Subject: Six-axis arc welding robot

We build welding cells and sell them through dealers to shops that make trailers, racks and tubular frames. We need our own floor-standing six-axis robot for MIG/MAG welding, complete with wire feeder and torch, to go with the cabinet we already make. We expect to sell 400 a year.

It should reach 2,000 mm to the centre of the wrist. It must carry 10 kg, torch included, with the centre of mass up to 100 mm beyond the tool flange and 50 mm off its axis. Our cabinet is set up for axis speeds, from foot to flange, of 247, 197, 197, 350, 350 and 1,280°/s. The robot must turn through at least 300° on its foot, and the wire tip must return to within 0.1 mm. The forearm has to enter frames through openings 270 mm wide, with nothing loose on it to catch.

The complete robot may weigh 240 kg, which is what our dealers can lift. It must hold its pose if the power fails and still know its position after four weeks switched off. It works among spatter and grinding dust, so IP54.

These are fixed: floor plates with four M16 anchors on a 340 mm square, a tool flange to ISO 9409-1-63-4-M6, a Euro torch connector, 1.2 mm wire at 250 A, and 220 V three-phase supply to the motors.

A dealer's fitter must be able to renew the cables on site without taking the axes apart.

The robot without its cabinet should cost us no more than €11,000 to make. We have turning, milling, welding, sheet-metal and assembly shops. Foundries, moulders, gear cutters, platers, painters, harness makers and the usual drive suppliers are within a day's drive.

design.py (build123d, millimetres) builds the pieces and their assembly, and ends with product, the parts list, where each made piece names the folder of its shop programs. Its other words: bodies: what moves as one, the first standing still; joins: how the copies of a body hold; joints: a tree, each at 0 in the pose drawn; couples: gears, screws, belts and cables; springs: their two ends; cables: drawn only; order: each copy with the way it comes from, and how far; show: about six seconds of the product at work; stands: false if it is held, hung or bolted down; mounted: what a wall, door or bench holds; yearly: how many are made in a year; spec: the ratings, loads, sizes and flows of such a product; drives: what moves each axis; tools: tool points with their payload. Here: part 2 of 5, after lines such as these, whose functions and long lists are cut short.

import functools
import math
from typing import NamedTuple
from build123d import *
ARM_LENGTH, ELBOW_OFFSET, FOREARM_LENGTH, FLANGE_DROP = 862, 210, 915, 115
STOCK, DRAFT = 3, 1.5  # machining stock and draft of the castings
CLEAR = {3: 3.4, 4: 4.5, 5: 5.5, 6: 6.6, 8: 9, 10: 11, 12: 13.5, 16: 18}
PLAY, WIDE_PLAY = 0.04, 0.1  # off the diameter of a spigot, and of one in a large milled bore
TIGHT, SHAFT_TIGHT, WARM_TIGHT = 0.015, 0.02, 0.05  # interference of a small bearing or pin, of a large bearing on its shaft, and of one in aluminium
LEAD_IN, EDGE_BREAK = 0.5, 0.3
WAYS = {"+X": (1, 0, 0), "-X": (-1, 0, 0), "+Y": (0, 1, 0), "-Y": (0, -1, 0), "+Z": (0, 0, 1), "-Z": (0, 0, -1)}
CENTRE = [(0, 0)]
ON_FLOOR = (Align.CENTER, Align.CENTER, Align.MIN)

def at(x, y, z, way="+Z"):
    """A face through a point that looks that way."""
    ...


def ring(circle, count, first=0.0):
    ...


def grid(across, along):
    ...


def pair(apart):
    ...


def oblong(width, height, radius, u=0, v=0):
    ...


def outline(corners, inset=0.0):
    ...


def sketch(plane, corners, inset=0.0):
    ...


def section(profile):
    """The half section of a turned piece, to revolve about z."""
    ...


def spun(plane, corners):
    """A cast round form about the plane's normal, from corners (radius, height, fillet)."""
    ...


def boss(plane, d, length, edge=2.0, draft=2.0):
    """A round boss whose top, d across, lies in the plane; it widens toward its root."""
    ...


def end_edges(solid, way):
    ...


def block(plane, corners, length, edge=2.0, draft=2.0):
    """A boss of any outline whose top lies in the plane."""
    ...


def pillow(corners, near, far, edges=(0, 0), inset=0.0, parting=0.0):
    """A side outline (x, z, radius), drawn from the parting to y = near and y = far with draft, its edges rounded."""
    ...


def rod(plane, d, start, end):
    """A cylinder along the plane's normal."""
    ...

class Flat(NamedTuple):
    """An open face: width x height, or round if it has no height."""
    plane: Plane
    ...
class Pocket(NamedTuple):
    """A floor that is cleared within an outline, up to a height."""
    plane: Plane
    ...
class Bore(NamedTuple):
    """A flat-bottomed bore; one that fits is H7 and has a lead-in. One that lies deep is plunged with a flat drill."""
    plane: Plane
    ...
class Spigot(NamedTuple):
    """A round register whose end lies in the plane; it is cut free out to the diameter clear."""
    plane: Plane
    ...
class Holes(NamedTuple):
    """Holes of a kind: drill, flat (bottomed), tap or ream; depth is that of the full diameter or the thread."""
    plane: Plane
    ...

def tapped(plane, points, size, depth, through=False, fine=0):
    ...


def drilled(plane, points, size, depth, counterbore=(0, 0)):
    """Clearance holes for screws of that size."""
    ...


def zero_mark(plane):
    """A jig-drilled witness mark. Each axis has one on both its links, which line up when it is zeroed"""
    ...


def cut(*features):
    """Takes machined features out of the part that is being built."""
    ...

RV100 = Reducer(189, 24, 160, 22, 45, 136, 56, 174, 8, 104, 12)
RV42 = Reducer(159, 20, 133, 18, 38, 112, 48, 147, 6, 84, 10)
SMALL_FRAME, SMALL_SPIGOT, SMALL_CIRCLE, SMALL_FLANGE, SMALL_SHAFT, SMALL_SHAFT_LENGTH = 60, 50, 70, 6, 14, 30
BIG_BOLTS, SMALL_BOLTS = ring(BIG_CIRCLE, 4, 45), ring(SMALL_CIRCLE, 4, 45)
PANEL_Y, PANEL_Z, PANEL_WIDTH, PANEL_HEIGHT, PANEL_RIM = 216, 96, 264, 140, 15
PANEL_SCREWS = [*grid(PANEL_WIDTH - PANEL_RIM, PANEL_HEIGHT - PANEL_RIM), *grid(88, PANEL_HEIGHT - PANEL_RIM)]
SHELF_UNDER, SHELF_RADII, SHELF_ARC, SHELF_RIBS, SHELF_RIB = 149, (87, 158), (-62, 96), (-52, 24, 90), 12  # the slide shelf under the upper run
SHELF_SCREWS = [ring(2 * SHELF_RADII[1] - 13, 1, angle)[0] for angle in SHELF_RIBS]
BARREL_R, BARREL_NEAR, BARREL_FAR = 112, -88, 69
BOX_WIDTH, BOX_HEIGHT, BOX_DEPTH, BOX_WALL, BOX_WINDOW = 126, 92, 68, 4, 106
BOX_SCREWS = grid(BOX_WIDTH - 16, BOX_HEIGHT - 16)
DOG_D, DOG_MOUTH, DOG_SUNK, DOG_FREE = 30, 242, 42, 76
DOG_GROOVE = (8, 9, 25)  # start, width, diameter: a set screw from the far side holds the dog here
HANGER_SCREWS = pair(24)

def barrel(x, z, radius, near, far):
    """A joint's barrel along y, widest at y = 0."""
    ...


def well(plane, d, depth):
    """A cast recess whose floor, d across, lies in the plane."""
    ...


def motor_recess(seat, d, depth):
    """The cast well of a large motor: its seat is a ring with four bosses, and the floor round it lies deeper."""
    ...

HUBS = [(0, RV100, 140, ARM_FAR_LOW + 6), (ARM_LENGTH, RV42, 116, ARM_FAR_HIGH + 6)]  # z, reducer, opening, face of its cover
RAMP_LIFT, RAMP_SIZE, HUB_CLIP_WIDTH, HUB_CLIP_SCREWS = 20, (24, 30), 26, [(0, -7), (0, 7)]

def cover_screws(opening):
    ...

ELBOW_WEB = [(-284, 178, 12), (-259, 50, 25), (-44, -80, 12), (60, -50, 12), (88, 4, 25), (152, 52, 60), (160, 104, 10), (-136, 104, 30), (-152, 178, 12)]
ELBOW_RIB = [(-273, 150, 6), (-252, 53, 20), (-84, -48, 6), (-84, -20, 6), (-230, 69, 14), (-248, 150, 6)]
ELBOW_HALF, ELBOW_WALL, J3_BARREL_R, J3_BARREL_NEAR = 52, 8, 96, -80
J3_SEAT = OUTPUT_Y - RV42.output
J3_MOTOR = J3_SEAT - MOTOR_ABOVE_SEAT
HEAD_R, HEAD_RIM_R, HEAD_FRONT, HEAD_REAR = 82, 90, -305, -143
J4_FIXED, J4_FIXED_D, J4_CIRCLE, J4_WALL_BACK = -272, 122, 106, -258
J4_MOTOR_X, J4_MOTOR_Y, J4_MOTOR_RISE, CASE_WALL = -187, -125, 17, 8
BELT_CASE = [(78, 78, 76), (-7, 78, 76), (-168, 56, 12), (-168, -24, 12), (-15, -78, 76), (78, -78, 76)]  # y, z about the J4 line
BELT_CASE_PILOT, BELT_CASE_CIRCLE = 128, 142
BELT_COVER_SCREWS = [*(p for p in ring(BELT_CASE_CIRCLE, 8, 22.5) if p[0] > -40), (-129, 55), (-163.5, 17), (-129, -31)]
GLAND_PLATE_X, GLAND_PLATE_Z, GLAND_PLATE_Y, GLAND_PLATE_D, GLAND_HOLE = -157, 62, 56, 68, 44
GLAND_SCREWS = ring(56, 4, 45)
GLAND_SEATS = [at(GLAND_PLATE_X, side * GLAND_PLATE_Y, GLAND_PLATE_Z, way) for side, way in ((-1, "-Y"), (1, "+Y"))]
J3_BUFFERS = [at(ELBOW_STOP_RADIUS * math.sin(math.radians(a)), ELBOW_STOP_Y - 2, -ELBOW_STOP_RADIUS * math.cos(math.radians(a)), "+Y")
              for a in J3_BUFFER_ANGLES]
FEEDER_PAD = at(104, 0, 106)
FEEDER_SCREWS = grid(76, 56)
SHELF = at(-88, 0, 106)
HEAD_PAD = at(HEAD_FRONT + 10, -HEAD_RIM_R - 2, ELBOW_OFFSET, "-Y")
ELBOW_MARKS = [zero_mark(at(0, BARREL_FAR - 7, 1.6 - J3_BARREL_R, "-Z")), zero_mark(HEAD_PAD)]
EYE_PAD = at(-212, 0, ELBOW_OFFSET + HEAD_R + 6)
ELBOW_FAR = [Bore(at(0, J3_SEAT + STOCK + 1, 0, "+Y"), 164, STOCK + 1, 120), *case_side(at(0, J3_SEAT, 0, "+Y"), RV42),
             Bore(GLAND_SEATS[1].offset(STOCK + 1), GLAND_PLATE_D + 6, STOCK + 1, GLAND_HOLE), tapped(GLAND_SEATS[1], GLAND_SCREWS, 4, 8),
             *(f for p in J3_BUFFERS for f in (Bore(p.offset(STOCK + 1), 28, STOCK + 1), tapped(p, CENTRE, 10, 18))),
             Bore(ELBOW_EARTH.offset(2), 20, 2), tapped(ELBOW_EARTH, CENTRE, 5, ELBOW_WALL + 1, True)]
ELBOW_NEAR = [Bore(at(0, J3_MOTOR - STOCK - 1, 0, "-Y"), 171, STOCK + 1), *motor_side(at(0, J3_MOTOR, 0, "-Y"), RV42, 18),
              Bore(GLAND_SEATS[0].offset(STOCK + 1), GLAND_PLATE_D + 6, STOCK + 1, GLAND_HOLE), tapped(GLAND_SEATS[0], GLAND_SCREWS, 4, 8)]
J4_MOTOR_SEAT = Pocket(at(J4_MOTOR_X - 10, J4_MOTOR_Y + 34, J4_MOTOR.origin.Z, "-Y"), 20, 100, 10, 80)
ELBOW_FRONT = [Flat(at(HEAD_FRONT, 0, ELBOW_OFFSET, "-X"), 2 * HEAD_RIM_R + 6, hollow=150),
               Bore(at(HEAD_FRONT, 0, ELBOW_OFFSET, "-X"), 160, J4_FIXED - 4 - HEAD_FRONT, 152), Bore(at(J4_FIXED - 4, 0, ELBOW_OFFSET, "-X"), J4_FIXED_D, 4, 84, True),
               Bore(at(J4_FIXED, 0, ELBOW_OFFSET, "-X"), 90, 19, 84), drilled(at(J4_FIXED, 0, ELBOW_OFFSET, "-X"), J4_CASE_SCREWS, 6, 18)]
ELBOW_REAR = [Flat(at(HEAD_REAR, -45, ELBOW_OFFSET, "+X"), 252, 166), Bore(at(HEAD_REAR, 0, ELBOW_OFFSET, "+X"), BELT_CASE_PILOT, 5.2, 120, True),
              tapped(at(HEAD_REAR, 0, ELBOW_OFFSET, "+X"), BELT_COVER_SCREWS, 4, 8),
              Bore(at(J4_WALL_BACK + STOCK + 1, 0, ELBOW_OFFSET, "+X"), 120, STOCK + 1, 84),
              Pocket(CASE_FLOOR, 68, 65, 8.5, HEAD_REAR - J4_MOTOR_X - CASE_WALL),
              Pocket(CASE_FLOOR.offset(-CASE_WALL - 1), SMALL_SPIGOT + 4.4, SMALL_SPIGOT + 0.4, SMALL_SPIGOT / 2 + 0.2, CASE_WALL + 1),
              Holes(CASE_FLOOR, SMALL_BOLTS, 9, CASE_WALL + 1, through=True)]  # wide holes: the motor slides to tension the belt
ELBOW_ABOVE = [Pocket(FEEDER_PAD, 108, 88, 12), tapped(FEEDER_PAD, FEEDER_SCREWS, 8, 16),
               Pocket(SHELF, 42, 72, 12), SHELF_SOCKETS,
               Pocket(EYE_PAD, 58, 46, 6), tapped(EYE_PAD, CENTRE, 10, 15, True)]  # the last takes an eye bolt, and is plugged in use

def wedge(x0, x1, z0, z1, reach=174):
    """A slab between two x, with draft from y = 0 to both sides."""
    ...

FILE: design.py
@functools.cache
def elbow_body():
    axis = at(0, 0, ELBOW_OFFSET, "+X")
    with BuildPart() as body:
        add(pillow(ELBOW_WEB, -ELBOW_HALF, ELBOW_HALF, (8, 8)))
        add(block(at(0, -ELBOW_HALF - 8, 0, "-Y"), [(x, z, r) for x, z, r in ELBOW_RIB], 14, 4, 12))
        add(barrel(0, 0, J3_BARREL_R, J3_BARREL_NEAR, BARREL_FAR))
        add(spun(axis, [(0, HEAD_FRONT - STOCK, 0), (HEAD_RIM_R - 1, HEAD_FRONT - STOCK, 0), (HEAD_RIM_R, -276, 6),
                        (HEAD_R, -266, 10), (HEAD_R, -186, 20), (70, HEAD_REAR - 3, 0), (0, HEAD_REAR - 3, 0)]))
        add(Solid.extrude(sketch(axis.offset(-195), BELT_CASE), (60, 0, 0)) & wedge(J4_MOTOR_X - 4.5, HEAD_REAR + STOCK + 0.9, 100, 320))
        add(pillow(oblong(50, 30, 5, EYE_PAD.origin.X, EYE_PAD.origin.Z + STOCK - 15), -19, 19, (3, 3)))
        add(pillow(oblong(102, 30, 5, FEEDER_PAD.origin.X, FEEDER_PAD.origin.Z + STOCK - 15), -41, 41, (3, 3)))
        add(pillow(oblong(38, 20, 5, SHELF.origin.X, SHELF.origin.Z + STOCK - 10), -32, 32, (3, 3)))
        add(block(HEAD_PAD, oblong(14, 17, 5), 8, 1.5, 6))  # faces the pad on the sleeve
        for seat in GLAND_SEATS:
            add(boss(seat.offset(STOCK), GLAND_PLATE_D + 1, 14))
        for seat in J3_BUFFERS:
            add(boss(seat.offset(STOCK), 22, 23))
        add(motor_recess(at(0, J3_MOTOR, 0, "-Y"), 173, 17), mode=Mode.SUBTRACT)
        add(well(at(0, J3_SEAT + STOCK, 0, "+Y"), 170, 50), mode=Mode.SUBTRACT)
        add(well(at(0, J3_SEAT - RV42.spigot + 1, 0, "+Y"), RV42.case_d - 8, 25), mode=Mode.SUBTRACT)
    return body.part


@functools.cache
def head_room():
    """The way of the J4 drive: reducer well, shaft tunnel and belt case."""
    axis = at(0, 0, ELBOW_OFFSET, "+X")
    with BuildPart() as room:
        add(spun(axis, [(0, HEAD_FRONT - 8, 0), (76, HEAD_FRONT - 8, 0), (76, J4_FIXED - 4 - STOCK, 3), (42, J4_FIXED - 4 - STOCK, 0), (42, J4_WALL_BACK + STOCK, 0),
                        (HEAD_R - ELBOW_WALL, J4_WALL_BACK + STOCK, 8), (HEAD_R - ELBOW_WALL, -190, 15),
                        (60, -165, 15), (60, HEAD_REAR + 8, 0), (0, HEAD_REAR + 8, 0)]))
        extrude(sketch(axis.offset(J4_MOTOR_X + CASE_WALL + STOCK), [(-10, 56, 0), (-156, 46, 6), (-156, -12, 6), (-15, -56, 0)]),
                amount=HEAD_REAR + 5 - J4_MOTOR_X - CASE_WALL, dir=(1, 0, 0))
    return room.part


@functools.cache
def web_room():
    """The hollow of the web, in which the harness branches."""
    with BuildPart() as room:
        add(pillow([(-266, 128, 8), (-252, 55, 17), (-98, -38, 8), (-106, 20, 60), (-60, 95, 6), (-140, 95, 20), (-150, 128, 8)],
                   ELBOW_WALL - ELBOW_HALF, ELBOW_HALF - ELBOW_WALL, (4, 4), 1))
        add(rod(at(0, 0, ELBOW_OFFSET, "+X"), 2 * HEAD_R + 4, -300, -130), mode=Mode.SUBTRACT)
        add(boss(J3_BUFFERS[0].offset(-29).rotated((180, 0, 0)), 20, 20), mode=Mode.SUBTRACT)
        add(rod(GLAND_SEATS[0], GLAND_HOLE, 8, -2 * GLAND_PLATE_Y - 8))
    return room.part


def lobe_room():
    """A pocket in the far side, under the feeder pad"""
    return block(at(0, ELBOW_WALL + 2 - ELBOW_HALF, 0, "-Y"), [(99, 26, 3), (142, 60, 20), (145, 82, 6), (58, 82, 3), (88, 56, 60)], 2 * ELBOW_HALF, 2, 1)


def make_elbow_housing():
    with BuildPart() as elbow:
        add(elbow_body())
        add([head_room(), web_room(), lobe_room()], mode=Mode.SUBTRACT)
        cut(*ELBOW_FAR, *ELBOW_NEAR, J4_MOTOR_SEAT, *ELBOW_FRONT, *ELBOW_REAR, *ELBOW_ABOVE, *ELBOW_MARKS)
    return elbow.part


# ---------------------------------------------------------------- Sleeve; like the forearm, it has its origin at the wrist centre
SLEEVE_R, SLEEVE_FRONT, SLEEVE_REAR = 80.5, 478, FOREARM_LENGTH + HEAD_FRONT - 2
NECK_D, NECK_FACE, NECK_CIRCLE, SLEEVE_WALL_BACK = 124, SLEEVE_FRONT + 4, 100, 496
J4_OUTPUT_D, J4_SPIGOT_D, J4_OUTPUT_CIRCLE = 155, 130, 144
GUIDE_D, GUIDE_WALL, LEAD_HOLE_D, LEAD_HOLE_Z = 54, 2, 20, 42
NECK_DOWEL, GUIDE_FLANGE_D, GUIDE_FLANGE, GUIDE_SCREWS = (6, 12), 82, 4, [ring(68, 1, angle)[0] for angle in (5, 175, 270)]
SLEEVE_MARK = zero_mark(at(SLEEVE_REAR - 9, -SLEEVE_R - 3, 0, "-Y"))
NECK_SCREWS, J4_OUTPUT_SCREWS = ring(NECK_CIRCLE, 8, 22.5), ring(J4_OUTPUT_CIRCLE, 12, 15)
SLEEVE_FORE = [Flat(at(SLEEVE_FRONT, 0, 0, "-X"), 2 * SLEEVE_R + 8, hollow=116), Bore(at(SLEEVE_FRONT, 0, 0, "-X"), NECK_D, NECK_FACE - SLEEVE_FRONT, 46, True),
               Bore(at(NECK_FACE, 0, 0, "-X"), GUIDE_D + 0.1, 19, 46, True), drilled(at(NECK_FACE, 0, 0, "-X"), NECK_SCREWS, 6, 19),
               Holes(at(NECK_FACE, 0, LEAD_HOLE_Z, "-X"), CENTRE, LEAD_HOLE_D, 19, through=True),
               Holes(at(NECK_FACE, 0, -NECK_CIRCLE / 2, "-X"), CENTRE, NECK_DOWEL[0], 7, "ream")]
SLEEVE_AFT = [Flat(at(SLEEVE_REAR, 0, 0, "+X"), 2 * SLEEVE_R + 8, hollow=120), Bore(at(SLEEVE_REAR, 0, 0, "+X"), J4_SPIGOT_D, 12, 124, True),
              tapped(at(SLEEVE_REAR, 0, 0, "+X"), J4_OUTPUT_SCREWS, 5, 15), Bore(at(SLEEVE_WALL_BACK + STOCK + 1, 0, 0, "+X"), 116, STOCK + 1, 46)]
HATCH, HATCH_SIZE, HATCH_OPENING, HATCH_SCREWS = at(542, 83, 0, "+Y"), 84, 58, grid(72, 72)  # a hand hole for the wrist leads and their grommet
SLEEVE_FAR = [Flat(HATCH, HATCH_SIZE + 6, HATCH_SIZE + 6), Pocket(HATCH.offset(-21), HATCH_OPENING, HATCH_OPENING, 10.5, 21), tapped(HATCH, HATCH_SCREWS, 4, 9)]
GUIDE_THREADS = tapped(at(SLEEVE_WALL_BACK, 0, 0, "+X"), GUIDE_SCREWS, 4, SLEEVE_WALL_BACK - NECK_FACE, True)


@functools.cache
def sleeve_body():
    axis = at(0, 0, 0, "+X")
    with BuildPart() as body:
        add(spun(axis, [(0, SLEEVE_FRONT - STOCK, 0), (SLEEVE_R - 7, SLEEVE_FRONT - STOCK, 0), (SLEEVE_R, SLEEVE_FRONT + 6, 10),
                        (SLEEVE_R, SLEEVE_REAR + STOCK, 0), (0, SLEEVE_REAR + STOCK, 0)]))
        floor = at(546, -55, 0, "-Y")  # a sunk panel on the near side
        add(Solid.make_loft([floor * outline(oblong(66, 78, 12)), floor.offset(30) * outline(oblong(66, 78, 12), -8)],
                            ruled=True) - rod(axis, 2 * SLEEVE_R - 6, 480, 610), mode=Mode.SUBTRACT)
        add(block(HATCH.offset(STOCK), oblong(HATCH_SIZE, HATCH_SIZE, 6), 24, 0))
        for x in (SLEEVE_FRONT + 15, SLEEVE_REAR - 9):  # two pads, the rear one for the mark of J4
            add(block(at(x, -SLEEVE_R - 3, 0, "-Y"), oblong(24 if x < 546 else 14, 17, 5), 11, 1.5, 6))
    return body.part


def sleeve_room():
    return spun(at(0, 0, 0, "+X"), [(0, SLEEVE_FRONT - 8, 0), (23, SLEEVE_FRONT - 8, 0), (23, SLEEVE_WALL_BACK + STOCK, 0), (71, SLEEVE_WALL_BACK + STOCK, 8),
                                    (71, 580, 10), (62, 590, 5), (62, SLEEVE_REAR + 8, 0), (0, SLEEVE_REAR + 8, 0)])


def make_forearm_sleeve():
    with BuildPart() as sleeve:
        add(sleeve_body())
        add(sleeve_room(), mode=Mode.SUBTRACT)
        cut(*SLEEVE_FORE, *SLEEVE_AFT, *SLEEVE_FAR, GUIDE_THREADS, SLEEVE_MARK)
    return sleeve.part


# ---------------------------------------------------------------- Forearm and its side covers
BEAM_OUTLINE = [(-53, 52, 51), (50, 54, 400), (330, 88, 300), (400, 87, 12), (459, 55, 10), (433, -51, 10), (195, -23, 400), (-53, -62, 51)]
ROOT_OUTLINE = [*BEAM_OUTLINE[:4], (468, 58, 10), (462, -58, 10), *BEAM_OUTLINE[6:]]
FORK_HALF, TRAY_FLOOR, BEAM_SEAT, BEAM_FACE, BEAM_WALL = 63, 69, 74, 92, 5.5
GASKET, GASKET_SQUEEZED, COVER_BOSS_D = 1, 0.85, 9
COVER_SCREWS = [(-30, 34), (150, 58), (304, 77), (448, 50), (425, -41), (304, -27), (150, -21), (-30, -35)]
WRIST_MOTOR_Z, J5_MOTOR_X, J6_MOTOR_X, PLATE_SCREWS = 38, 368, 300, grid(86, 34)
BAY_ROOF = [(398, 83, 8), (330, 83, 200), (263, 75, 4)]  # the underside of the motor bay's roof
BAY_OUTLINE = [(263, 4, 4), (406, 4, 24), (450, 31, 4), (450, 56, 4), *BAY_ROOF]
PLATE_THREAD = 7.3  # these holes stay blind, as two of them end at the root of the fork
J5_MOTOR, J6_MOTOR = at(J5_MOTOR_X, BEAM_SEAT, WRIST_MOTOR_Z, "+Y"), at(J6_MOTOR_X, -BEAM_SEAT, WRIST_MOTOR_Z, "-Y")
J5_NOSE_D, J5_FLANGE_D, J5_CIRCLE, TRUNNION_D, TRUNNION_BEARING_D, TRUNNION_BEARING, RETAINER_CIRCLE = 63, 79, 71, 55, 72, 9, 80
J5_SCREWS, RETAINER_SCREWS = ring(J5_CIRCLE, 8, 22.5), ring(RETAINER_CIRCLE, 4)


def beam_side(way, motor):
    side = WAYS[way][1]
    face = at(0, side * BEAM_FACE, 0, way)
    return [Flat(at(205, side * BEAM_FACE, 14, way), 530, 160), tapped(face, [(x, -side * z) for x, z in COVER_SCREWS], 4, 9),
            Pocket(motor, 104, 65, 12), tapped(motor, PLATE_SCREWS, 4, PLATE_THREAD)]


FOREARM_FAR = [*beam_side("+Y", J5_MOTOR), Bore(at(0, BEAM_FACE, 0, "+Y"), J5_FLANGE_D + 2, BEAM_FACE - BEAM_SEAT, 54),
               Bore(at(0, BEAM_SEAT, 0, "+Y"), J5_NOSE_D, 12, 54, True), tapped(at(0, BEAM_SEAT, 0, "+Y"), J5_SCREWS, 4, BEAM_SEAT - FORK_HALF, True)]
FOREARM_NEAR = [*beam_side("-Y", J6_MOTOR), Bore(at(0, -BEAM_FACE, 0, "-Y"), J5_FLANGE_D + 2, BEAM_FACE - BEAM_SEAT, 54),
                *(Bore(at(u, -BEAM_SEAT - STOCK - 1, v, "-Y"), 13, STOCK + 1) for u, v in RETAINER_SCREWS),
                Bore(at(0, -BEAM_SEAT, 0, "-Y"), TRUNNION_BEARING_D, TRUNNION_BEARING, 54, True), Bore(at(0, TRUNNION_BEARING - BEAM_SEAT, 0, "-Y"), 67, 3, 54),
                tapped(at(0, -BEAM_SEAT, 0, "-Y"), RETAINER_SCREWS, 3, BEAM_SEAT - FORK_HALF, True)]
FOREARM_AFT = [Flat(at(NECK_FACE, 0, 0, "+X"), NECK_D + 12, hollow=50), Spigot(at(NECK_FACE, 0, 0, "+X"), NECK_D - WIDE_PLAY, 6, NECK_D + 14),
               tapped(at(NECK_FACE, 0, 0, "+X"), NECK_SCREWS, 6, 16), Holes(at(NECK_FACE, 0, LEAD_HOLE_Z, "+X"), CENTRE, LEAD_HOLE_D, 36, through=True),
               Holes(at(NECK_FACE, 0, -NECK_CIRCLE / 2, "+X"), CENTRE, NECK_DOWEL[0] - TIGHT, NECK_DOWEL[1] / 2, "ream")]
FOREARM_MARK = zero_mark(at(0, FORK_HALF + 4, -53.3, "-Z"))
PLUG_WINDOWS = [(J5_MOTOR_X + 17, "-Y", 58), (J6_MOTOR_X - 10, "+Y", 46)]  # x, side, width: a finger reaches each wrist motor's plug from the other tray


@functools.cache
def forearm_body():
    lean = math.tan(math.radians(DRAFT))
    levels = [(y, ROOT_OUTLINE if abs(y) < FORK_HALF else BEAM_OUTLINE) for y in (-BEAM_FACE - STOCK, -58, 0, 58, BEAM_FACE + STOCK)]
    with BuildPart() as body:
        add(Solid.make_loft([at(0, y, 0, "-Y") * outline(corners, (abs(y) - BEAM_FACE) * lean) for y, corners in levels], ruled=True))
        add(spun(at(0, 0, 0, "+X"), [(0, 440, 0), (52, 440, 0), (NECK_D / 2 + 3, 460, 10), (NECK_D / 2 + 2.5, NECK_FACE + STOCK, 0), (0, NECK_FACE + STOCK, 0)]))
    return body.part


@functools.cache
def fork_gap(reach=0):
    """The room between the beams, in which the torch cable bends; it goes on under the motor bay and through the neck."""
    with BuildPart() as gap:
        extrude(sketch(at(0, 0, -70 - reach), [(-60 - reach, -FORK_HALF, 0), (454, -FORK_HALF, 34), (454, FORK_HALF, 34), (-60 - reach, FORK_HALF, 0)]),
                amount=170 + 2 * reach, dir=(0, 0, 1))
        extrude(sketch(at(0, 70, 0, "-Y"), [(257, -2, 10), (408, -2, 30), (470, 36, 0), (470, 140, 0), (257, 140, 0)]), amount=140, dir=(0, -1, 0), mode=Mode.SUBTRACT)
        add(spun(at(0, 0, 0, "+X"), [(0, 446, 0), (22, 446, 0), (29, 454, 0), (26, NECK_FACE + 8, 0), (0, NECK_FACE + 8, 0)]))
    return gap.part


def tray(floor, way, depth, wall, edge, full=0.0):
    """The hollow of a beam or cover, which leaves a boss at each cover screw."""
    side = WAYS[way][1]
    flip = [(x, -side * z, r) for x, z, r in BEAM_OUTLINE]
    hollow = Solid.make_loft([floor * outline(flip, wall + depth * math.tan(math.radians(2))), floor.offset(depth) * outline(flip, wall)], ruled=True)
    hollow = hollow.fillet(edge, end_edges(hollow, -floor.z_dir))
    return hollow.cut(*(boss(Plane(floor.from_local_coords((x, -side * z, depth + 1)), floor.x_dir, floor.z_dir), COVER_BOSS_D + full, depth + 2, 0)
                        for x, z in COVER_SCREWS))


@functools.cache
def forearm_room(full=0.0):
    """The two belt trays and the motor bay between them; a core may leave the screw bosses a little full."""
    with BuildPart() as room:
        for way, motor in (("+Y", J5_MOTOR), ("-Y", J6_MOTOR)):
            side = WAYS[way][1]
            add(tray(at(0, side * TRAY_FLOOR, 0, way), way, BEAM_FACE + 8 - TRAY_FLOOR, BEAM_WALL - 0.5, 2, full))
            add(boss(at(0, side * (BEAM_SEAT + STOCK), 0, way), 96, 10), mode=Mode.SUBTRACT)
            add(block(motor.offset(STOCK - 0.5), oblong(100, 62, 11), 10, 0), mode=Mode.SUBTRACT)
            extrude(sketch(motor.offset(6), oblong(70, 63.5, 5)), amount=26, dir=-motor.z_dir)
        extrude(sketch(at(0, FORK_HALF - 1, 0, "-Y"), BAY_OUTLINE), amount=2 * FORK_HALF - 2, dir=(0, -1, 0))
        for x, way, wide in PLUG_WINDOWS:
            extrude(sketch(at(x, 0, WRIST_MOTOR_Z, way).offset(FORK_HALF - 4), oblong(wide, 52, 10)), amount=14, dir=WAYS[way])
        add([rod(at(0, 0, 0, way), 54, FORK_HALF, BEAM_SEAT + 6) for way in ("+Y", "-Y")])
    return room.part


def make_forearm():
    with BuildPart() as forearm:
        add(forearm_body())
        add([fork_gap(), forearm_room()], mode=Mode.SUBTRACT)
        cut(*FOREARM_FAR, *FOREARM_NEAR, *FOREARM_AFT, FOREARM_MARK)
    return forearm.part


# The near cover has its joint face at y = 0 and rises toward -y; the far one is its mirror image.
COVER_HIGH, COVER_WALL, COVER_SEAT = 22.5, 4, 16
COVER_FACET = [(-44, 6, 8), (205, 30, 160), (296, -20, 3), (336, -25, 3), (238, 68, 3), (50, 46, 300), (-26, 42, 20)]
COVER_RIBS = [((292, 52), (360, -16)), ((322, 48), (388, -15)), ((355, 40), (413, -15))]


def cover_cuts(side):
    way = "+Y" if side > 0 else "-Y"
    return (Flat(at(205, 0, 14, "-Y" if side > 0 else "+Y"), 530, 160),
            drilled(at(0, side * (COVER_HIGH + 3), 0, way), [(x, -side * z) for x, z in COVER_SCREWS], 4, COVER_HIGH + 4, (8, COVER_HIGH + 3 - COVER_SEAT)))


@functools.cache
def cover_body():
    with BuildPart() as cover:
        shell = Solid.make_loft([at(0, STOCK, 0, "-Y") * outline(BEAM_OUTLINE, -0.2), at(0, -COVER_HIGH, 0, "-Y") * outline(BEAM_OUTLINE, 1)], ruled=True)
        add(shell.fillet(4, end_edges(shell, (0, -1, 0))))
        add(Solid.make_loft([at(0, 0.5 - COVER_HIGH, 0, "-Y") * outline(COVER_FACET, -1), at(0, -1.5 - COVER_HIGH, 0, "-Y") * outline(COVER_FACET, 2)], ruled=True))
        for (x0, z0), (x1, z1) in COVER_RIBS:
            rib = Plane(((x0 + x1) / 2, -COVER_HIGH - 2, (z0 + z1) / 2), x_dir=(x1 - x0, 0, z1 - z0), z_dir=(0, -1, 0))
            add(block(rib, oblong(math.hypot(x1 - x0, z1 - z0), 5, 2.2), 2.5, 0, 45))
    return cover.part


@functools.cache
def cover_casting():
    with BuildPart() as cover:
        add(cover_body())
        add(tray(at(0, COVER_WALL - COVER_HIGH, 0, "+Y"), "+Y", COVER_HIGH + 1, COVER_WALL, 1.5), mode=Mode.SUBTRACT)
    return cover.part


def make_near_cover():
    with BuildPart() as cover:
        add(cover_casting())
        cut(*cover_cuts(-1))
    return cover.part


def make_far_cover():
    with BuildPart() as cover:
        add(mirror(cover_casting(), Plane.XZ, mode=Mode.PRIVATE))
        cut(*cover_cuts(1))
    return cover.part


# ---------------------------------------------------------------- Wrist body
WRIST_R, WRIST_TOP, WRIST_BOTTOM, CHEEK_INSIDE, CHEEK_OUTSIDE = 61, -62, -106, 25, 60
CHEEK_OUTLINE = [(32, 32, 31), (-32, 32, 31), (-32, -16, 24), (-19, -40, 20), (-20, -58, 14), (-42, -72, 4),
                 (-42, -80, 0), (42, -80, 0), (42, -72, 4), (20, -58, 14), (19, -40, 20), (32, -16, 24)]
J5_OUTPUT_Y, J5_OUTPUT_D, J5_OUTPUT_SCREWS = 46, 38, ring(27, 8)
J5_RECESS_D, J5_RECESS_Y = 36, 37  # the seat of the steel disc under those screws
CROSS_BORE, TRUNNION_SCREWS = 37, ring(45, 4, 45)
J6_MODULE, J6_PINION_TEETH, J6_RING_TEETH, J6_SHIFT = 0.8, 17, 96, 0.5  # the pinion is shifted out and the ring in
J6_CENTRES = J6_MODULE * (J6_PINION_TEETH + J6_RING_TEETH) / 2
J6_STEP, J6_RING_D, J6_RING_CIRCLE, GEAR_ROOM_TOP, FLANGE_NECK = -84, 114, 105, -69, 45
J6_RING_SCREWS = ring(J6_RING_CIRCLE, 6)
PINION_UPPER, PINION_LOWER, PINION_BEARING_D = -26, GEAR_ROOM_TOP, 19  # undersides of the ball bearing and of the needle bearing
KEEPER = at(0, -J6_CENTRES, PINION_LOWER, "-Z")
KEEPER_THREADS = tapped(KEEPER, pair(24.4), 3, 7)
WRIST_MARK = zero_mark(at(0, WRIST_R, -77, "+Y"))  # lines up when the flange looks down
WRIST_BELOW = [Flat(at(0, 0, WRIST_BOTTOM, "-Z"), 2 * WRIST_R + 8, hollow=100), Bore(at(0, 0, WRIST_BOTTOM, "-Z"), J6_RING_D, J6_STEP - WRIST_BOTTOM, 106, True),
               Bore(at(0, 0, J6_STEP, "-Z"), 84, GEAR_ROOM_TOP - J6_STEP, 76), Bore(at(0, 0, GEAR_ROOM_TOP, "-Z"), 52, 4, 40, True),
               Bore(at(0, 0, GEAR_ROOM_TOP + 4, "-Z"), FLANGE_NECK + 1, 4, 40),
               Pocket(KEEPER, 33, 21, 10, PINION_LOWER - J6_STEP), Bore(KEEPER, PINION_BEARING_D - TIGHT, PINION_UPPER + 6 - PINION_LOWER, fit=True),
               Bore(at(0, -J6_CENTRES, PINION_UPPER + 6, "-Z"), 17, 8), tapped(at(0, 0, J6_STEP, "-Z"), J6_RING_SCREWS, 4, 9)]
WRIST_NEAR = [Bore(at(0, -CHEEK_OUTSIDE - STOCK - 1, 0, "-Y"), 67, STOCK + 1),
              Bore(at(0, -CHEEK_OUTSIDE, 0, "-Y"), CROSS_BORE, CHEEK_OUTSIDE - CHEEK_INSIDE + 3, fit=True),
              tapped(at(0, -CHEEK_OUTSIDE, 0, "-Y"), TRUNNION_SCREWS, 4, 9),
              Bore(at(0, CHEEK_INSIDE - 1, 0, "-Y"), J5_RECESS_D, J5_RECESS_Y - CHEEK_INSIDE + 1, plunged=True)]
WRIST_FAR = [Bore(at(0, CHEEK_OUTSIDE + STOCK + 1, 0, "+Y"), 67, CHEEK_OUTSIDE + STOCK - 1 - J5_OUTPUT_Y),
             Bore(at(0, J5_OUTPUT_Y + 2, 0, "+Y"), J5_OUTPUT_D, 2, fit=True),
             drilled(at(0, J5_OUTPUT_Y, 0, "+Y"), J5_OUTPUT_SCREWS, 5, J5_OUTPUT_Y - J5_RECESS_Y + 1)]

@functools.cache
def wrist_body():
    with BuildPart() as body:
        extrude(sketch(at(0, 70, 0, "-Y"), CHEEK_OUTLINE), amount=140, dir=(0, -1, 0))
        add(rod(Plane.XY, 2 * WRIST_R - 1, -90, 40), mode=Mode.INTERSECT)
        for side in (-1, 1):
            add(spun(at(0, 0, 0, "+Y" if side > 0 else "-Y"), [(0, 40, 0), (29.5, 40, 0), (29.5, CHEEK_OUTSIDE + 1.5, 1.5), (0, CHEEK_OUTSIDE + STOCK, 0)]))
        extrude(sketch(at(0, 0, -90), [(0, -CHEEK_INSIDE, 0), (50, -CHEEK_INSIDE - 1.5, 0), (50, CHEEK_INSIDE + 1.5, 0),
                                       (0, CHEEK_INSIDE, 0), (-50, CHEEK_INSIDE + 1.5, 0), (-50, -CHEEK_INSIDE - 1.5, 0)]),
                amount=130, dir=(0, 0, 1), mode=Mode.SUBTRACT)
        add(spun(Plane.XY, [(0, WRIST_TOP + 1, 0), (44, WRIST_TOP - 1, 20), (WRIST_R, -70, 7), (WRIST_R, WRIST_BOTTOM - STOCK, 0), (0, WRIST_BOTTOM - STOCK, 0)]))
    return body.part


def wrist_room():
    return spun(Plane.XY, [(0, WRIST_TOP + 4, 0), (20, WRIST_TOP + 4, 0), (20, GEAR_ROOM_TOP - STOCK, 0), (38, GEAR_ROOM_TOP - STOCK, 3), (38, J6_STEP - STOCK, 0),
                           (53, J6_STEP - STOCK, 3), (53, WRIST_BOTTOM - 8, 0), (0, WRIST_BOTTOM - 8, 0)])


def make_wrist_body():
    with BuildPart() as wrist:
        add(wrist_body())
        add(wrist_room(), mode=Mode.SUBTRACT)
        cut(*WRIST_BELOW, KEEPER_THREADS, *WRIST_NEAR, *WRIST_FAR, WRIST_MARK)
    return wrist.part


# ---------------------------------------------------------------- Flat pieces: outline, thickness, holes (u, v, diameter), windows
class Plate(NamedTuple):
    corners: list
    thickness: float
    holes: list = []
    windows: list = []
    tapped: list = []


def disc(d):
    return oblong(d, d, d / 2)


def clear_holes(points, size):
    return [(u, v, CLEAR[size]) for u, v in points]


def shifted(points, u, v=0):
    return [(a + u, b + v) for a, b in points]


def threads_in(thickness, points, size, fine=0):
    return tapped(at(0, 0, thickness), points, size, thickness, True, fine)


def cut_plate(plate):
    with BuildPart() as part:
        with BuildSketch():
            add(sketch(Plane.XY, plate.corners))
            for window in plate.windows:
                add(sketch(Plane.XY, window), mode=Mode.SUBTRACT)
            for u, v, d in plate.holes:
                with Locations((u, v)):
                    Circle(d / 2, mode=Mode.SUBTRACT)
        extrude(amount=plate.thickness, dir=(0, 0, 1))
        cut(*plate.tapped) if plate.tapped else None
    return part.part


# The connector panel, with all that is on it
SOCKETS_U, SOCKET_LENGTHS = (-98, -36), (103, 83)  # heavy-duty connectors, 56 over their levers: size 16B for power and 10B for signals, by the pitch of their screws
SOCKET_CUTS, SOCKET_HOLES = [(35, length - 17) for length in SOCKET_LENGTHS], [grid(32, length) for length in SOCKET_LENGTHS]
SOCKET_SCREWS = [p for u, holes in zip(SOCKETS_U, SOCKET_HOLES) for p in shifted(holes, u)]
WELD_SOCKET, GAS_INLET, GREASE_INLET, EARTH_POINT = [(19, v) for v in (-32, 0, 22, 43)]
DOOR_U, DOOR_SIZE, DOOR_WINDOW, DOOR_SCREWS = 80, (78, 108), (60, 90), grid(68, 98)
CARD_SIZE, CARD_POSTS, CARD_PLUG = (56, 86), grid(48, 78), (0, -37)
PANEL_THICK, DOOR_THICK, CARD_THICK, STANDOFF = 4, 2, 1.6, 8
CONNECTOR_PANEL = Plate(oblong(PANEL_WIDTH, PANEL_HEIGHT, 6), PANEL_THICK, clear_holes(PANEL_SCREWS, 5),
                        [*(oblong(*size, 2, u) for u, size in zip(SOCKETS_U, SOCKET_CUTS)), oblong(*DOOR_WINDOW, 4, DOOR_U)],
                        [threads_in(PANEL_THICK, SOCKET_SCREWS + shifted(DOOR_SCREWS, DOOR_U), 4),
                         threads_in(PANEL_THICK, [WELD_SOCKET], 20, 1.5), threads_in(PANEL_THICK, [GAS_INLET], 12, 1.5), threads_in(PANEL_THICK, [GREASE_INLET], 8, 1),
                         threads_in(PANEL_THICK, [EARTH_POINT], 5)])
PANEL_GASKET = Plate(oblong(PANEL_WIDTH, PANEL_HEIGHT, 6), GASKET, clear_holes(PANEL_SCREWS, 5),
                     [oblong(PANEL_WIDTH - 2 * PANEL_RIM, PANEL_HEIGHT - 2 * PANEL_RIM, 10)])
DOOR_GASKET = Plate(oblong(*DOOR_SIZE, 5), GASKET, clear_holes(DOOR_SCREWS, 4), [oblong(*DOOR_WINDOW, 4)])
BATTERY_DOOR = Plate(oblong(*DOOR_SIZE, 5), DOOR_THICK, [*clear_holes(DOOR_SCREWS, 4), *((u, v, 4.2) for u, v in CARD_POSTS)])
CELL_X, CELL_Y = 10, -17  # the plus pins of two AA holders, which have two fixing holes each
BATTERY_CARD = Plate(oblong(*CARD_SIZE, 2), CARD_THICK,
                     [*((u, v, 3.2) for u, v in CARD_POSTS), *((x + u, CELL_Y + v, 2.64) for x in (-CELL_X, CELL_X) for u, v in ((-6, 2.75), (6, 49.23)))])
BOX_GASKET = Plate(oblong(BOX_WIDTH, BOX_HEIGHT, 7), GASKET, clear_holes(BOX_SCREWS, 5), [oblong(BOX_WIDTH - 18, BOX_HEIGHT - 14, 24)])
HUB_COVER = 6
SHOULDER_COVER, ELBOW_COVER = (Plate(disc(opening + 32), HUB_COVER, clear_holes(cover_screws(opening), 5), tapped=threads)
                               for (_, _, opening, _), threads in zip(HUBS, ([threads_in(HUB_COVER, HUB_CLIP_SCREWS, 6)], [])))
# Steel rings under the heads let the output screws of J2, J3 and J5 take their full preload on aluminium
CLAMP_RING, CLAMP_DISC = 6, 3
J2_CLAMP_RING, J3_CLAMP_RING = (Plate(disc(size.output_circle + 24), CLAMP_RING, [(0, 0, size.output_circle - 24), *clear_holes(size.output_holes, size.output_screw)])
                                for size in (RV100, RV42))
J5_CLAMP_DISC = Plate(disc(J5_RECESS_D - 0.5), CLAMP_DISC, clear_holes(J5_OUTPUT_SCREWS, 5))
HATCH_COVER = Plate(oblong(HATCH_SIZE, HATCH_SIZE, 6), DOOR_THICK, clear_holes(HATCH_SCREWS, 4))
HATCH_GASKET = Plate(HATCH_COVER.corners, GASKET, HATCH_COVER.holes, [oblong(HATCH_OPENING, HATCH_OPENING, 10)])
HANGER_SIZE, HANGER_THICK = (52, 44), 4
CABLE_HANGER = Plate(oblong(*HANGER_SIZE, 2), HANGER_THICK, clear_holes(HANGER_SCREWS, 5))
GLAND_PLATE, PLATE_GLAND = 4, 40
HARNESS_PLATE = Plate(disc(GLAND_PLATE_D), GLAND_PLATE, clear_holes(GLAND_SCREWS, 4), tapped=[threads_in(GLAND_PLATE, CENTRE, PLATE_GLAND, 1.5)])
SHELF_THICK, TUBE_BEARING_D = 5, 60
HOLDER_SCREWS, BELT_COVER_THICK, MOTOR_PLATE_THICK = ring(112, 4, 45), 5, 5
BELT_COVER = Plate(BELT_CASE, BELT_COVER_THICK, [*clear_holes(BELT_COVER_SCREWS + HOLDER_SCREWS, 4), (0, 0, TUBE_BEARING_D)])
NUT_PLATE = Plate(oblong(SMALL_FRAME, SMALL_FRAME, 5), MOTOR_PLATE_THICK, [(0, 0, 40)], tapped=[threads_in(MOTOR_PLATE_THICK, SMALL_BOLTS, 5)])
MOTOR_PLATE = Plate(oblong(100, 61, 10), MOTOR_PLATE_THICK, [(0, 0, SMALL_SPIGOT + 0.3)], [oblong(7, 4.5, 2.25, u, v) for u, v in PLATE_SCREWS],
                    [threads_in(MOTOR_PLATE_THICK, SMALL_BOLTS, 5)])  # the slots tension the belt
RETAINER_THICK = 2
COVER_GASKET_WIDTH, BRACKET_THICK, SPACER_HIGH = 5, 6, 16
INSULATOR_D, INSULATOR_RIM = 12, 2  # laminate spacers and shoulder washers insulate the bracket from the elbow
BRACKET = FEEDER_PAD.offset(SPACER_HIGH)
FEEDER_FRONT_FEET, FEEDER_REAR_FEET = [(-86, -56), (-86, 75)], [(82, -40), (82, 70)]
FEEDER_BRACKET = Plate(oblong(196, 154, 8, -2, 11), BRACKET_THICK, [*((u, v, INSULATOR_D) for u, v in FEEDER_SCREWS), *clear_holes(FEEDER_REAR_FEET, 6)],
                       [oblong(44, 90, 10, 0, 22)], [threads_in(BRACKET_THICK, FEEDER_FRONT_FEET, 6)])


def make_connector_panel():
    return cut_plate(CONNECTOR_PANEL)


def make_panel_gasket():
    return cut_plate(PANEL_GASKET)


def make_door_gasket():
    return cut_plate(DOOR_GASKET)


def make_battery_door():
    return cut_plate(BATTERY_DOOR)


def make_battery_card():
    return cut_plate(BATTERY_CARD)


def make_box_gasket():
    return cut_plate(BOX_GASKET)


def make_slide_shelf():
    with BuildPart() as shelf:
        with BuildSketch() as plan:
            with BuildLine():
                arcs = [CenterArc((0, 0), radius, SHELF_ARC[0], SHELF_ARC[1] - SHELF_ARC[0]) for radius in SHELF_RADII]
                for end in (0, 1):
                    Line(arcs[0] @ end, arcs[1] @ end)
            make_face()
            fillet(plan.vertices(), 8)
            with Locations(*SHELF_SCREWS):
                Circle(CLEAR[4] / 2, mode=Mode.SUBTRACT)
        extrude(amount=SHELF_THICK, dir=(0, 0, 1))
    return shelf.part


def make_guide_flange():
    """It is welded to the guide tube, and open where the leads of the wrist motors pass"""
    with BuildPart() as flange:
        with BuildSketch() as plan:
            Circle(GUIDE_FLANGE_D / 2)
            Circle(GUIDE_D / 2 + 0.1, mode=Mode.SUBTRACT)
            with Locations((0, 16)):
                Rectangle(GUIDE_FLANGE_D, GUIDE_FLANGE_D, align=(Align.CENTER, Align.MIN), mode=Mode.SUBTRACT)
            fillet(plan.vertices().group_by(Axis.Y)[-1], 1.5)
            with Locations(*GUIDE_SCREWS):
                Circle(CLEAR[4] / 2, mode=Mode.SUBTRACT)
        extrude(amount=GUIDE_FLANGE, dir=(0, 0, 1))
    return flange.part


def make_shoulder_cover():
    return cut_plate(SHOULDER_COVER)


def make_elbow_cover():
    return cut_plate(ELBOW_COVER)


def make_j2_clamp_ring():
    return cut_plate(J2_CLAMP_RING)


def make_j3_clamp_ring():
    return cut_plate(J3_CLAMP_RING)


def make_j5_clamp_disc():
    return cut_plate(J5_CLAMP_DISC)


def make_hatch_cover():
    return cut_plate(HATCH_COVER)


def make_hatch_gasket():
    return cut_plate(HATCH_GASKET)


def make_cable_hanger():
    return cut_plate(CABLE_HANGER)


def make_harness_plate():
    return cut_plate(HARNESS_PLATE)


def make_belt_cover():
    return cut_plate(BELT_COVER)


def make_nut_plate():
    return cut_plate(NUT_PLATE)


def make_motor_plate():
    return cut_plate(MOTOR_PLATE)


def make_bearing_retainer():
    with BuildPart() as retainer:
        with BuildSketch():
            Circle(J5_FLANGE_D / 2)
            Circle(67 / 2, mode=Mode.SUBTRACT)
            with Locations(*RETAINER_SCREWS):
                Circle(5)
                Circle(CLEAR[3] / 2, mode=Mode.SUBTRACT)
        extrude(amount=RETAINER_THICK)
    return retainer.part


def make_feeder_bracket():
    return cut_plate(FEEDER_BRACKET)


def make_cover_gasket():
    with BuildPart() as gasket:
        with BuildSketch():
            add(sketch(Plane.XY, BEAM_OUTLINE))
            add(sketch(Plane.XY, BEAM_OUTLINE, COVER_GASKET_WIDTH), mode=Mode.SUBTRACT)
            with Locations(*COVER_SCREWS):
                Circle(COVER_GASKET_WIDTH)
                Circle(CLEAR[4] / 2, mode=Mode.SUBTRACT)
        extrude(amount=GASKET, dir=(0, 0, 1))
    return gasket.part


# ---------------------------------------------------------------- Turned pieces: outside and bore as (diameter, z, chamfer), from low z to high
class Turned(NamedTuple):
    outside: list
    bore: list = []

    @property
    def profile(self):
        return self.outside + (self.bore[::-1] or [(0, self.outside[-1][1]), (0, self.outside[0][1])])


def bush(d, bore, length, edge=LEAD_IN):
    return Turned([(d, 0, edge), (d, length, edge)], [(bore, 0, edge), (bore, length, edge)])


def groove(start, width, d):
    """The half section of a groove in the outside of a turned piece."""
    return section([(d, start), (d + 10, start), (d + 10, start + width), (d, start + width)])


DOG_LENGTH, DOG_TIP_D, DOG_TIP = DOG_SUNK + DOG_FREE, 24, 26  # the tip carries the buffer
STOP_DOG = Turned([(DOG_D - PLAY, 0, 1), (DOG_D - PLAY, DOG_LENGTH - DOG_TIP, LEAD_IN), (DOG_TIP_D, DOG_LENGTH - DOG_TIP), (DOG_TIP_D, DOG_LENGTH, 1)])
FEEDER_SPACER = bush(22, CLEAR[8], SPACER_HIGH)
NEEDLE_BEARING = (12, PINION_BEARING_D, 12)
PINION_SPACER = bush(PINION_BEARING_D - 0.1, 16, PINION_UPPER - PINION_LOWER - NEEDLE_BEARING[2], 0.2)  # between the outer rings


def make_stop_dog():
    with BuildPart() as dog:
        revolve(section(STOP_DOG.profile), Axis.Z)
        revolve(groove(*DOG_GROOVE), Axis.Z, mode=Mode.SUBTRACT)
    return dog.part


def make_feeder_spacer():
    with BuildPart() as spacer:
        revolve(section(FEEDER_SPACER.profile), Axis.Z)
    return spacer.part


def make_pinion_spacer():
    with BuildPart() as spacer:
        revolve(section(PINION_SPACER.profile), Axis.Z)
    return spacer.part


# Toothed belts HTD 5M, 9 wide. A pulley's z = 0 is where its teeth begin.
BELT_PITCH, BELT_WIDTH, BELT_BACK, PULLEY_RIM = 5, 9, 1.7, 1.5
GROOVE_DEPTH, GROOVE_ROOT_R, GROOVE_TIP_R, GROOVE_FLARE = 2.16, 1.56, 0.48, 7  # the 5M groove of JB/T 7512.2; degrees a side
PULLEY_TEETH_AT, PULLEY_FACE, MOTOR_COLLAR = 17, 13.5, 4.5  # from the motor's flange


class Pulley(NamedTuple):
    teeth: int
    bore: float
    key: float
    hub_d: float
    hub: float
    face: float = PULLEY_FACE
    rim: bool = True
    nose: float = 0

    @property
    def d(self):
        return round(self.teeth * BELT_PITCH / math.pi - 1.14, 2)

    @property
    def rim_d(self):
        return math.ceil(self.d + 4)

    @property
    def keyway_top(self):
        return self.bore / 2 + 0.5 * self.key

    @property
    def groove(self):
        """One side of the groove that opens toward +x: the bottom, both ends of the flank, the middle of the tip radius and its end on the outside."""
        along = Vector(1, 0).rotate(Axis.Z, GROOVE_FLARE)
        across, root = along.rotate(Axis.Z, 90), Vector(self.d / 2 - GROOVE_DEPTH + GROOVE_ROOT_R, 0)
        side = root + across * (GROOVE_ROOT_R + GROOVE_TIP_R)
        flank = math.sqrt((self.d / 2 - GROOVE_TIP_R) ** 2 - side.dot(across) ** 2) - side.dot(along)
        tip = side + along * flank
        return [root - Vector(GROOVE_ROOT_R, 0), root + across * GROOVE_ROOT_R, tip - across * GROOVE_TIP_R,
                tip + (tip.normalized() - across).normalized() * GROOVE_TIP_R, tip + tip.normalized() * GROOVE_TIP_R]

    @property
    def blank(self):
        hub = [(self.hub_d, -self.hub, 0.3), (self.hub_d, -PULLEY_RIM * self.rim)] if self.hub > PULLEY_RIM * self.rim else []
        rim = [(self.rim_d, -PULLEY_RIM), (self.rim_d, 0), (self.d, 0)] if self.rim else [(self.d, 0)]
        nose = [(self.hub_d, self.face), (self.hub_d, self.face + self.nose)] if self.nose else []
        return Turned([*hub, *rim, (self.d, self.face), *nose], [(self.bore, -self.hub, LEAD_IN), (self.bore, self.face + self.nose, LEAD_IN)])


J4_FACE_WIDTH = 10.5  # between its flanges: the belt stays on the teeth of the large pulley, 1.5 clear of the bearing
J4_MOTOR_PULLEY = Pulley(32, SMALL_SHAFT, 5, 22, PULLEY_TEETH_AT + PULLEY_FACE - J4_FACE_WIDTH - MOTOR_COLLAR, J4_FACE_WIDTH)
J4_PULLEY = Pulley(52, 65 + WIDE_PLAY, 5, 72, 4.5, 11.5, False, 1.5)
WRIST_MOTOR_PULLEY = Pulley(20, SMALL_SHAFT, 5, 22, PULLEY_TEETH_AT - MOTOR_COLLAR)
J5_PULLEY = Pulley(20, 10, 3, 22, 4.5)
J6_PULLEY = Pulley(44, 10, 3, 12.8, 3)
WASHER_THICK = 2.5
LARGE_PULLEY_WASHER, SMALL_PULLEY_WASHER = (Plate(disc(size.rim_d), WASHER_THICK, [(0, 0, 5.2)]) for size in (J4_MOTOR_PULLEY, WRIST_MOTOR_PULLEY))


def pulley_teeth(size):
    """The outline of a pulley: round grooves with flared flanks, and a radius at each tip."""
    bottom, foot, top, corner, land = size.groove
    other, step = lambda p: Vector(p.X, -p.Y), 360 / size.teeth
    tooth = [Edge.make_three_point_arc(other(foot), bottom, foot), Edge.make_line(foot, top), Edge.make_line(other(foot), other(top)),
             Edge.make_three_point_arc(top, corner, land), Edge.make_three_point_arc(other(top), other(corner), other(land)),
             Edge.make_three_point_arc(land, Vector(size.d / 2, 0).rotate(Axis.Z, step / 2), other(land).rotate(Axis.Z, step))]
    return Face(Wire([edge.rotate(Axis.Z, k * step) for k in range(size.teeth) for edge in tooth]))


def pulley(size):
    with BuildPart() as part:
        revolve(section(size.blank._replace(outside=[(d - 2 * GROOVE_DEPTH - 0.2 if d == size.d else d, *rest) for d, *rest in size.blank.outside]).profile), Axis.Z)
        extrude(pulley_teeth(size), amount=size.face, dir=(0, 0, 1))
        revolve(section([(0, -size.hub), (size.bore, -size.hub), (size.bore, size.face + size.nose - LEAD_IN), (size.bore + 2 * LEAD_IN, size.face + size.nose),
                         (0, size.face + size.nose)]), Axis.Z, mode=Mode.SUBTRACT)
        with Locations((0, 0, -size.hub)):  # keyway DIN 6885
            Box(size.keyway_top, size.key, size.hub + size.face + size.nose, align=(Align.MIN, Align.CENTER, Align.MIN), mode=Mode.SUBTRACT)
    return part.part


def make_j4_motor_pulley():
    return pulley(J4_MOTOR_PULLEY)


def make_j4_pulley():
    return pulley(J4_PULLEY)


def make_wrist_motor_pulley():
    return pulley(WRIST_MOTOR_PULLEY)


def make_j5_pulley():
    return pulley(J5_PULLEY)


def make_j6_pulley():
    return pulley(J6_PULLEY)


def make_large_pulley_washer():
    return cut_plate(LARGE_PULLEY_WASHER)


def make_small_pulley_washer():
    return cut_plate(SMALL_PULLEY_WASHER)


# J4: the hollow shaft runs from the wave generator, z = 0, back to its bearing.
WAVE_FACE, WAVE_D, WAVE_PILOT, WAVE_SCREWS = -264, 86, 62, ring(77, 6)
J4_BEARING_X, J4_BEARING = -155, (65, 85, 10)
J4_PULLEY_SEAT = J4_BEARING_X - J4_PULLEY.hub - J4_PULLEY.face - J4_PULLEY.nose - WAVE_FACE
HOLLOW_END = J4_BEARING_X + J4_BEARING[2] - WAVE_FACE
HOLLOW_SHAFT = Turned([(WAVE_PILOT - PLAY, -2, LEAD_IN), (WAVE_PILOT - PLAY, 0), (WAVE_D, 0, LEAD_IN), (WAVE_D, 6, LEAD_IN), (68, 6), (68, J4_PULLEY_SEAT),
                       (J4_BEARING[0] + SHAFT_TIGHT, J4_PULLEY_SEAT), (J4_BEARING[0] + SHAFT_TIGHT, HOLLOW_END, LEAD_IN)],
                      [(56, -2, LEAD_IN), (56, HOLLOW_END, LEAD_IN)])
HOLLOW_HOLES = drilled(at(0, 0, 0, "-Z"), WAVE_SCREWS, 4, 6)
HOLLOW_KEY = (5, 14)
HOLLOW_KEYWAY = Pocket(at(J4_BEARING[0] / 2 - 2.7, 0, J4_PULLEY_SEAT + 9, "+X"), *HOLLOW_KEY, 2.5, 3)
BEARING_HOLDER = Turned([(96, -12, LEAD_IN), (96, -5), (BELT_CASE_PILOT - PLAY, -5, LEAD_IN), (BELT_CASE_PILOT - PLAY, 0, LEAD_IN)],
                        [(J4_BEARING[1] - WARM_TIGHT, -12, LEAD_IN), (J4_BEARING[1] - WARM_TIGHT, -2), (79, -2), (79, 0)])
HOLDER_THREADS = tapped(Plane.XY, HOLDER_SCREWS, 4, 5, True)
BUSH_RIM = 2.5
GUIDE_LENGTH = FOREARM_LENGTH + HEAD_REAR + BELT_COVER_THICK + 1.5 - NECK_FACE - BUSH_RIM
GUIDE_WINDOW = Pocket(at(0, 21, 54, "+Y"), 22, 72, 10, 6.5)


def make_hollow_shaft():
    with BuildPart() as shaft:
        revolve(section(HOLLOW_SHAFT.profile), Axis.Z)
        cut(HOLLOW_HOLES, HOLLOW_KEYWAY)
    return shaft.part


def make_bearing_holder():
    with BuildPart() as holder:
        revolve(section(BEARING_HOLDER.profile), Axis.Z)
        cut(HOLDER_THREADS)
    return holder.part


def make_guide_tube():
    with BuildPart() as tube:
        Cylinder(GUIDE_D / 2, GUIDE_LENGTH, align=ON_FLOOR)
        Cylinder(GUIDE_D / 2 - GUIDE_WALL, GUIDE_LENGTH, align=ON_FLOOR, mode=Mode.SUBTRACT)
        cut(GUIDE_WINDOW)  # the leads of the wrist motors leave here
    return tube.part


# J6: trunnion and input shaft have z = 0 on the near cheek, and z points outward; the rest lies in the wrist's own frame.
INPUT_BEARING, PINION_BEARING, J6_BEARING = (10, 22, 6), (8, PINION_BEARING_D, 6), (60, 90, 13)
TRUNNION_LENGTH, TRUNNION_SHOULDER, INPUT_BEARINGS_Z = 28, BEAM_SEAT - TRUNNION_BEARING - CHEEK_OUTSIDE, (7, 22)
INPUT_SEAT = INPUT_BEARING[1] - TIGHT
TRUNNION = Turned([(CROSS_BORE - PLAY, -2, LEAD_IN), (CROSS_BORE - PLAY, 0), (59, 0, LEAD_IN), (59, TRUNNION_SHOULDER),
                   (TRUNNION_D + SHAFT_TIGHT, TRUNNION_SHOULDER), (TRUNNION_D + SHAFT_TIGHT, TRUNNION_LENGTH, LEAD_IN)],
                  [(INPUT_SEAT, -2, LEAD_IN), (INPUT_SEAT, INPUT_BEARINGS_Z[0] + 6), (19, INPUT_BEARINGS_Z[0] + 6),
                   (19, INPUT_BEARINGS_Z[1]), (INPUT_SEAT, INPUT_BEARINGS_Z[1]), (INPUT_SEAT, TRUNNION_LENGTH, LEAD_IN)])
TRUNNION_HOLES = drilled(at(0, 0, TRUNNION_LENGTH), TRUNNION_SCREWS, 4, TRUNNION_LENGTH, (7.5, 6))
INPUT_END = BEAM_SEAT + SMALL_SHAFT_LENGTH - CHEEK_OUTSIDE
INPUT_SHAFT = Turned([(5.98, -6, 0.3), (5.98, 6), (13, 6), (13, 7), (9.99, 7), (9.99, INPUT_END, LEAD_IN)])
INPUT_THREAD = tapped(at(0, 0, INPUT_END), CENTRE, 4, 9)
INPUT_KEY = (3, 10)
INPUT_KEYWAY = Pocket(at(3.3, 0, INPUT_END - 8, "+X"), *INPUT_KEY, 1.5, 2)
FLAT_DEPTH = 1  # of the flats that drive the two bevel gears
SHIM, ROUND_SEAT = 0.5, 2.5  # the shim is chosen to set the bevel mesh; the flat stops short of the shoulder, where the shaft is bent most
INPUT_FLAT = Pocket(at(3 - FLAT_DEPTH, 0, 6.2 - SHIM - ROUND_SEAT - 8, "+X"), 12, 16, 2.2, FLAT_DEPTH + 0.2)
INPUT_SPACER = bush(13, 10.1, INPUT_BEARINGS_Z[1] - INPUT_BEARINGS_Z[0] - INPUT_BEARING[2], 0.2)
BEVEL_MODULE, BEVEL_TEETH, BEVEL_FACE = 1, (16, 24), 4.5
BACKLASH, BEVEL_BACKLASH = 0.06, 0.01  # off each hobbed tooth, and off each tooth of the lapped bevel pair
# The ring gear is a scissor gear. Its wide half is screwed to the flange and carries the torque both ways, with 0.04 to 0.2 of backlash as centres and teeth stray.
# Its thin half turns on the neck, and four springs press it on the pinion's other flanks with 5.9 N m: up to that torque the mesh has no play, and it never binds.
RING_SPLIT, RING_TOP, RING_RELIEF = -74.5, -71.3, 0.5
RING_TWIST = math.degrees(BACKLASH / (J6_MODULE * J6_RING_TEETH / 2))  # of each half, as they lie on the pinion
SPRING_WIRE, SPRING_D, SPRING_COILS, SPRING_FREE, SPRING_FITTED = 0.9, 4.2, 5.5, 10, 8.5  # 50 N each
SPRING_SEATS = [Plane((u, v, RING_SPLIT), x_dir=(-v, u, 0), z_dir=(0, 0, 1)) for u, v in ring(59, 4, 22.5)]  # x runs along the spring
NECK_GROOVE = (RING_TOP + 0.05, 1.2, 43.6)  # start, width, diameter: a spiral ring keeps the thin half on
PINION_FOOT, PINION_TOP, JOURNAL_D = J6_STEP + RING_RELIEF, -70, NEEDLE_BEARING[0] - 0.01
PINION_TIP, RING_TIP = (J6_MODULE * (teeth + 2 + 2 * shift) for teeth, shift in ((J6_PINION_TEETH, J6_SHIFT), (J6_RING_TEETH, -J6_SHIFT)))
PINION_SHAFT = Turned([(PINION_TIP, PINION_FOOT, 0.4), (PINION_TIP, PINION_TOP), (JOURNAL_D, PINION_TOP), (JOURNAL_D, PINION_UPPER, LEAD_IN),
                       (7.99, PINION_UPPER), (7.99, -7, LEAD_IN)])
PINION_FLAT = Pocket(at(4 - FLAT_DEPTH, 0, PINION_UPPER + 14, "+X"), 12, 16, 2.2, FLAT_DEPTH + 0.2)
CLAMP_GAP, J6_BEARING_Z = 0.25, J6_STEP - J6_BEARING[2]
RING_GEAR = Turned([(68, J6_STEP), (68, J6_STEP + RING_RELIEF), (RING_TIP, J6_STEP + RING_RELIEF), (RING_TIP, RING_SPLIT)],
                   [(FLANGE_NECK, J6_STEP, LEAD_IN), (FLANGE_NECK, RING_SPLIT, LEAD_IN)])
BACKLASH_GEAR = Turned([(RING_TIP, RING_SPLIT), (RING_TIP, RING_TOP)], [(FLANGE_NECK, RING_SPLIT, LEAD_IN), (FLANGE_NECK, RING_TOP, LEAD_IN)])
RING_GEAR_HOLES = drilled(at(0, 0, RING_SPLIT), ring(53.5, 8), 3, RING_SPLIT - J6_STEP)
BACKLASH_GEAR_HOLES = Holes(at(0, 0, RING_SPLIT, "-Z"), RING_GEAR_HOLES.points, 6.2, RING_TOP - RING_SPLIT, through=True)  # round the screw heads, which keep it wound up out of mesh


def spring_pockets(way):
    """Half of each spring's room, in the wide half (way 1) or the thin one (-1). The spring bears on one end, whose corners centre it; it goes in at its free length."""
    long, deep, corner = SPRING_FREE + 0.4, SPRING_D / 2 + 0.05, 1.2
    floors = [seat.location * Pos(way * (SPRING_FITTED - long) / 2, 0, -way * deep) * Rot(90 - way * 90, 0, 0) for seat in SPRING_SEATS]
    return [Pocket(Plane(Rot(0, 0, -way * RING_TWIST) * floor), long, SPRING_D + 2 * corner, corner, deep + 0.2) for floor in floors]


FLANGE_D, FLANGE_BORE, FLANGE_CIRCLE, FLANGE_DOWEL = 80, 40, 63, (6, 20)  # ISO 9409-1-63-4-M6
TOOL_FLANGE = Turned([(FLANGE_D - PLAY, -FLANGE_DROP, LEAD_IN), (FLANGE_D - PLAY, J6_BEARING_Z - 2, 1),
                      (70, J6_BEARING_Z - 2), (70, J6_BEARING_Z), (J6_BEARING[0], J6_BEARING_Z),
                      (J6_BEARING[0], J6_STEP - CLAMP_GAP, LEAD_IN), (FLANGE_NECK - PLAY, J6_STEP - CLAMP_GAP), (FLANGE_NECK - PLAY, WRIST_TOP, 1)],
                     [(FLANGE_BORE, -FLANGE_DROP, LEAD_IN), (FLANGE_BORE, WRIST_TOP, 1)])
FLANGE_THREADS = tapped(at(0, 0, -FLANGE_DROP, "-Z"), ring(FLANGE_CIRCLE, 4, 45), 6, 11)
FLANGE_PIN = Holes(at(0, 0, -FLANGE_DROP, "-Z"), ring(FLANGE_CIRCLE, 1), FLANGE_DOWEL[0], 6, "ream")
FLANGE_GEAR_THREADS = tapped(at(0, 0, J6_STEP - CLAMP_GAP), RING_GEAR_HOLES.points, 3, 8)
J6_LIP, J6_LIP_D, J6_SEAL_Z = -110, 118, -101
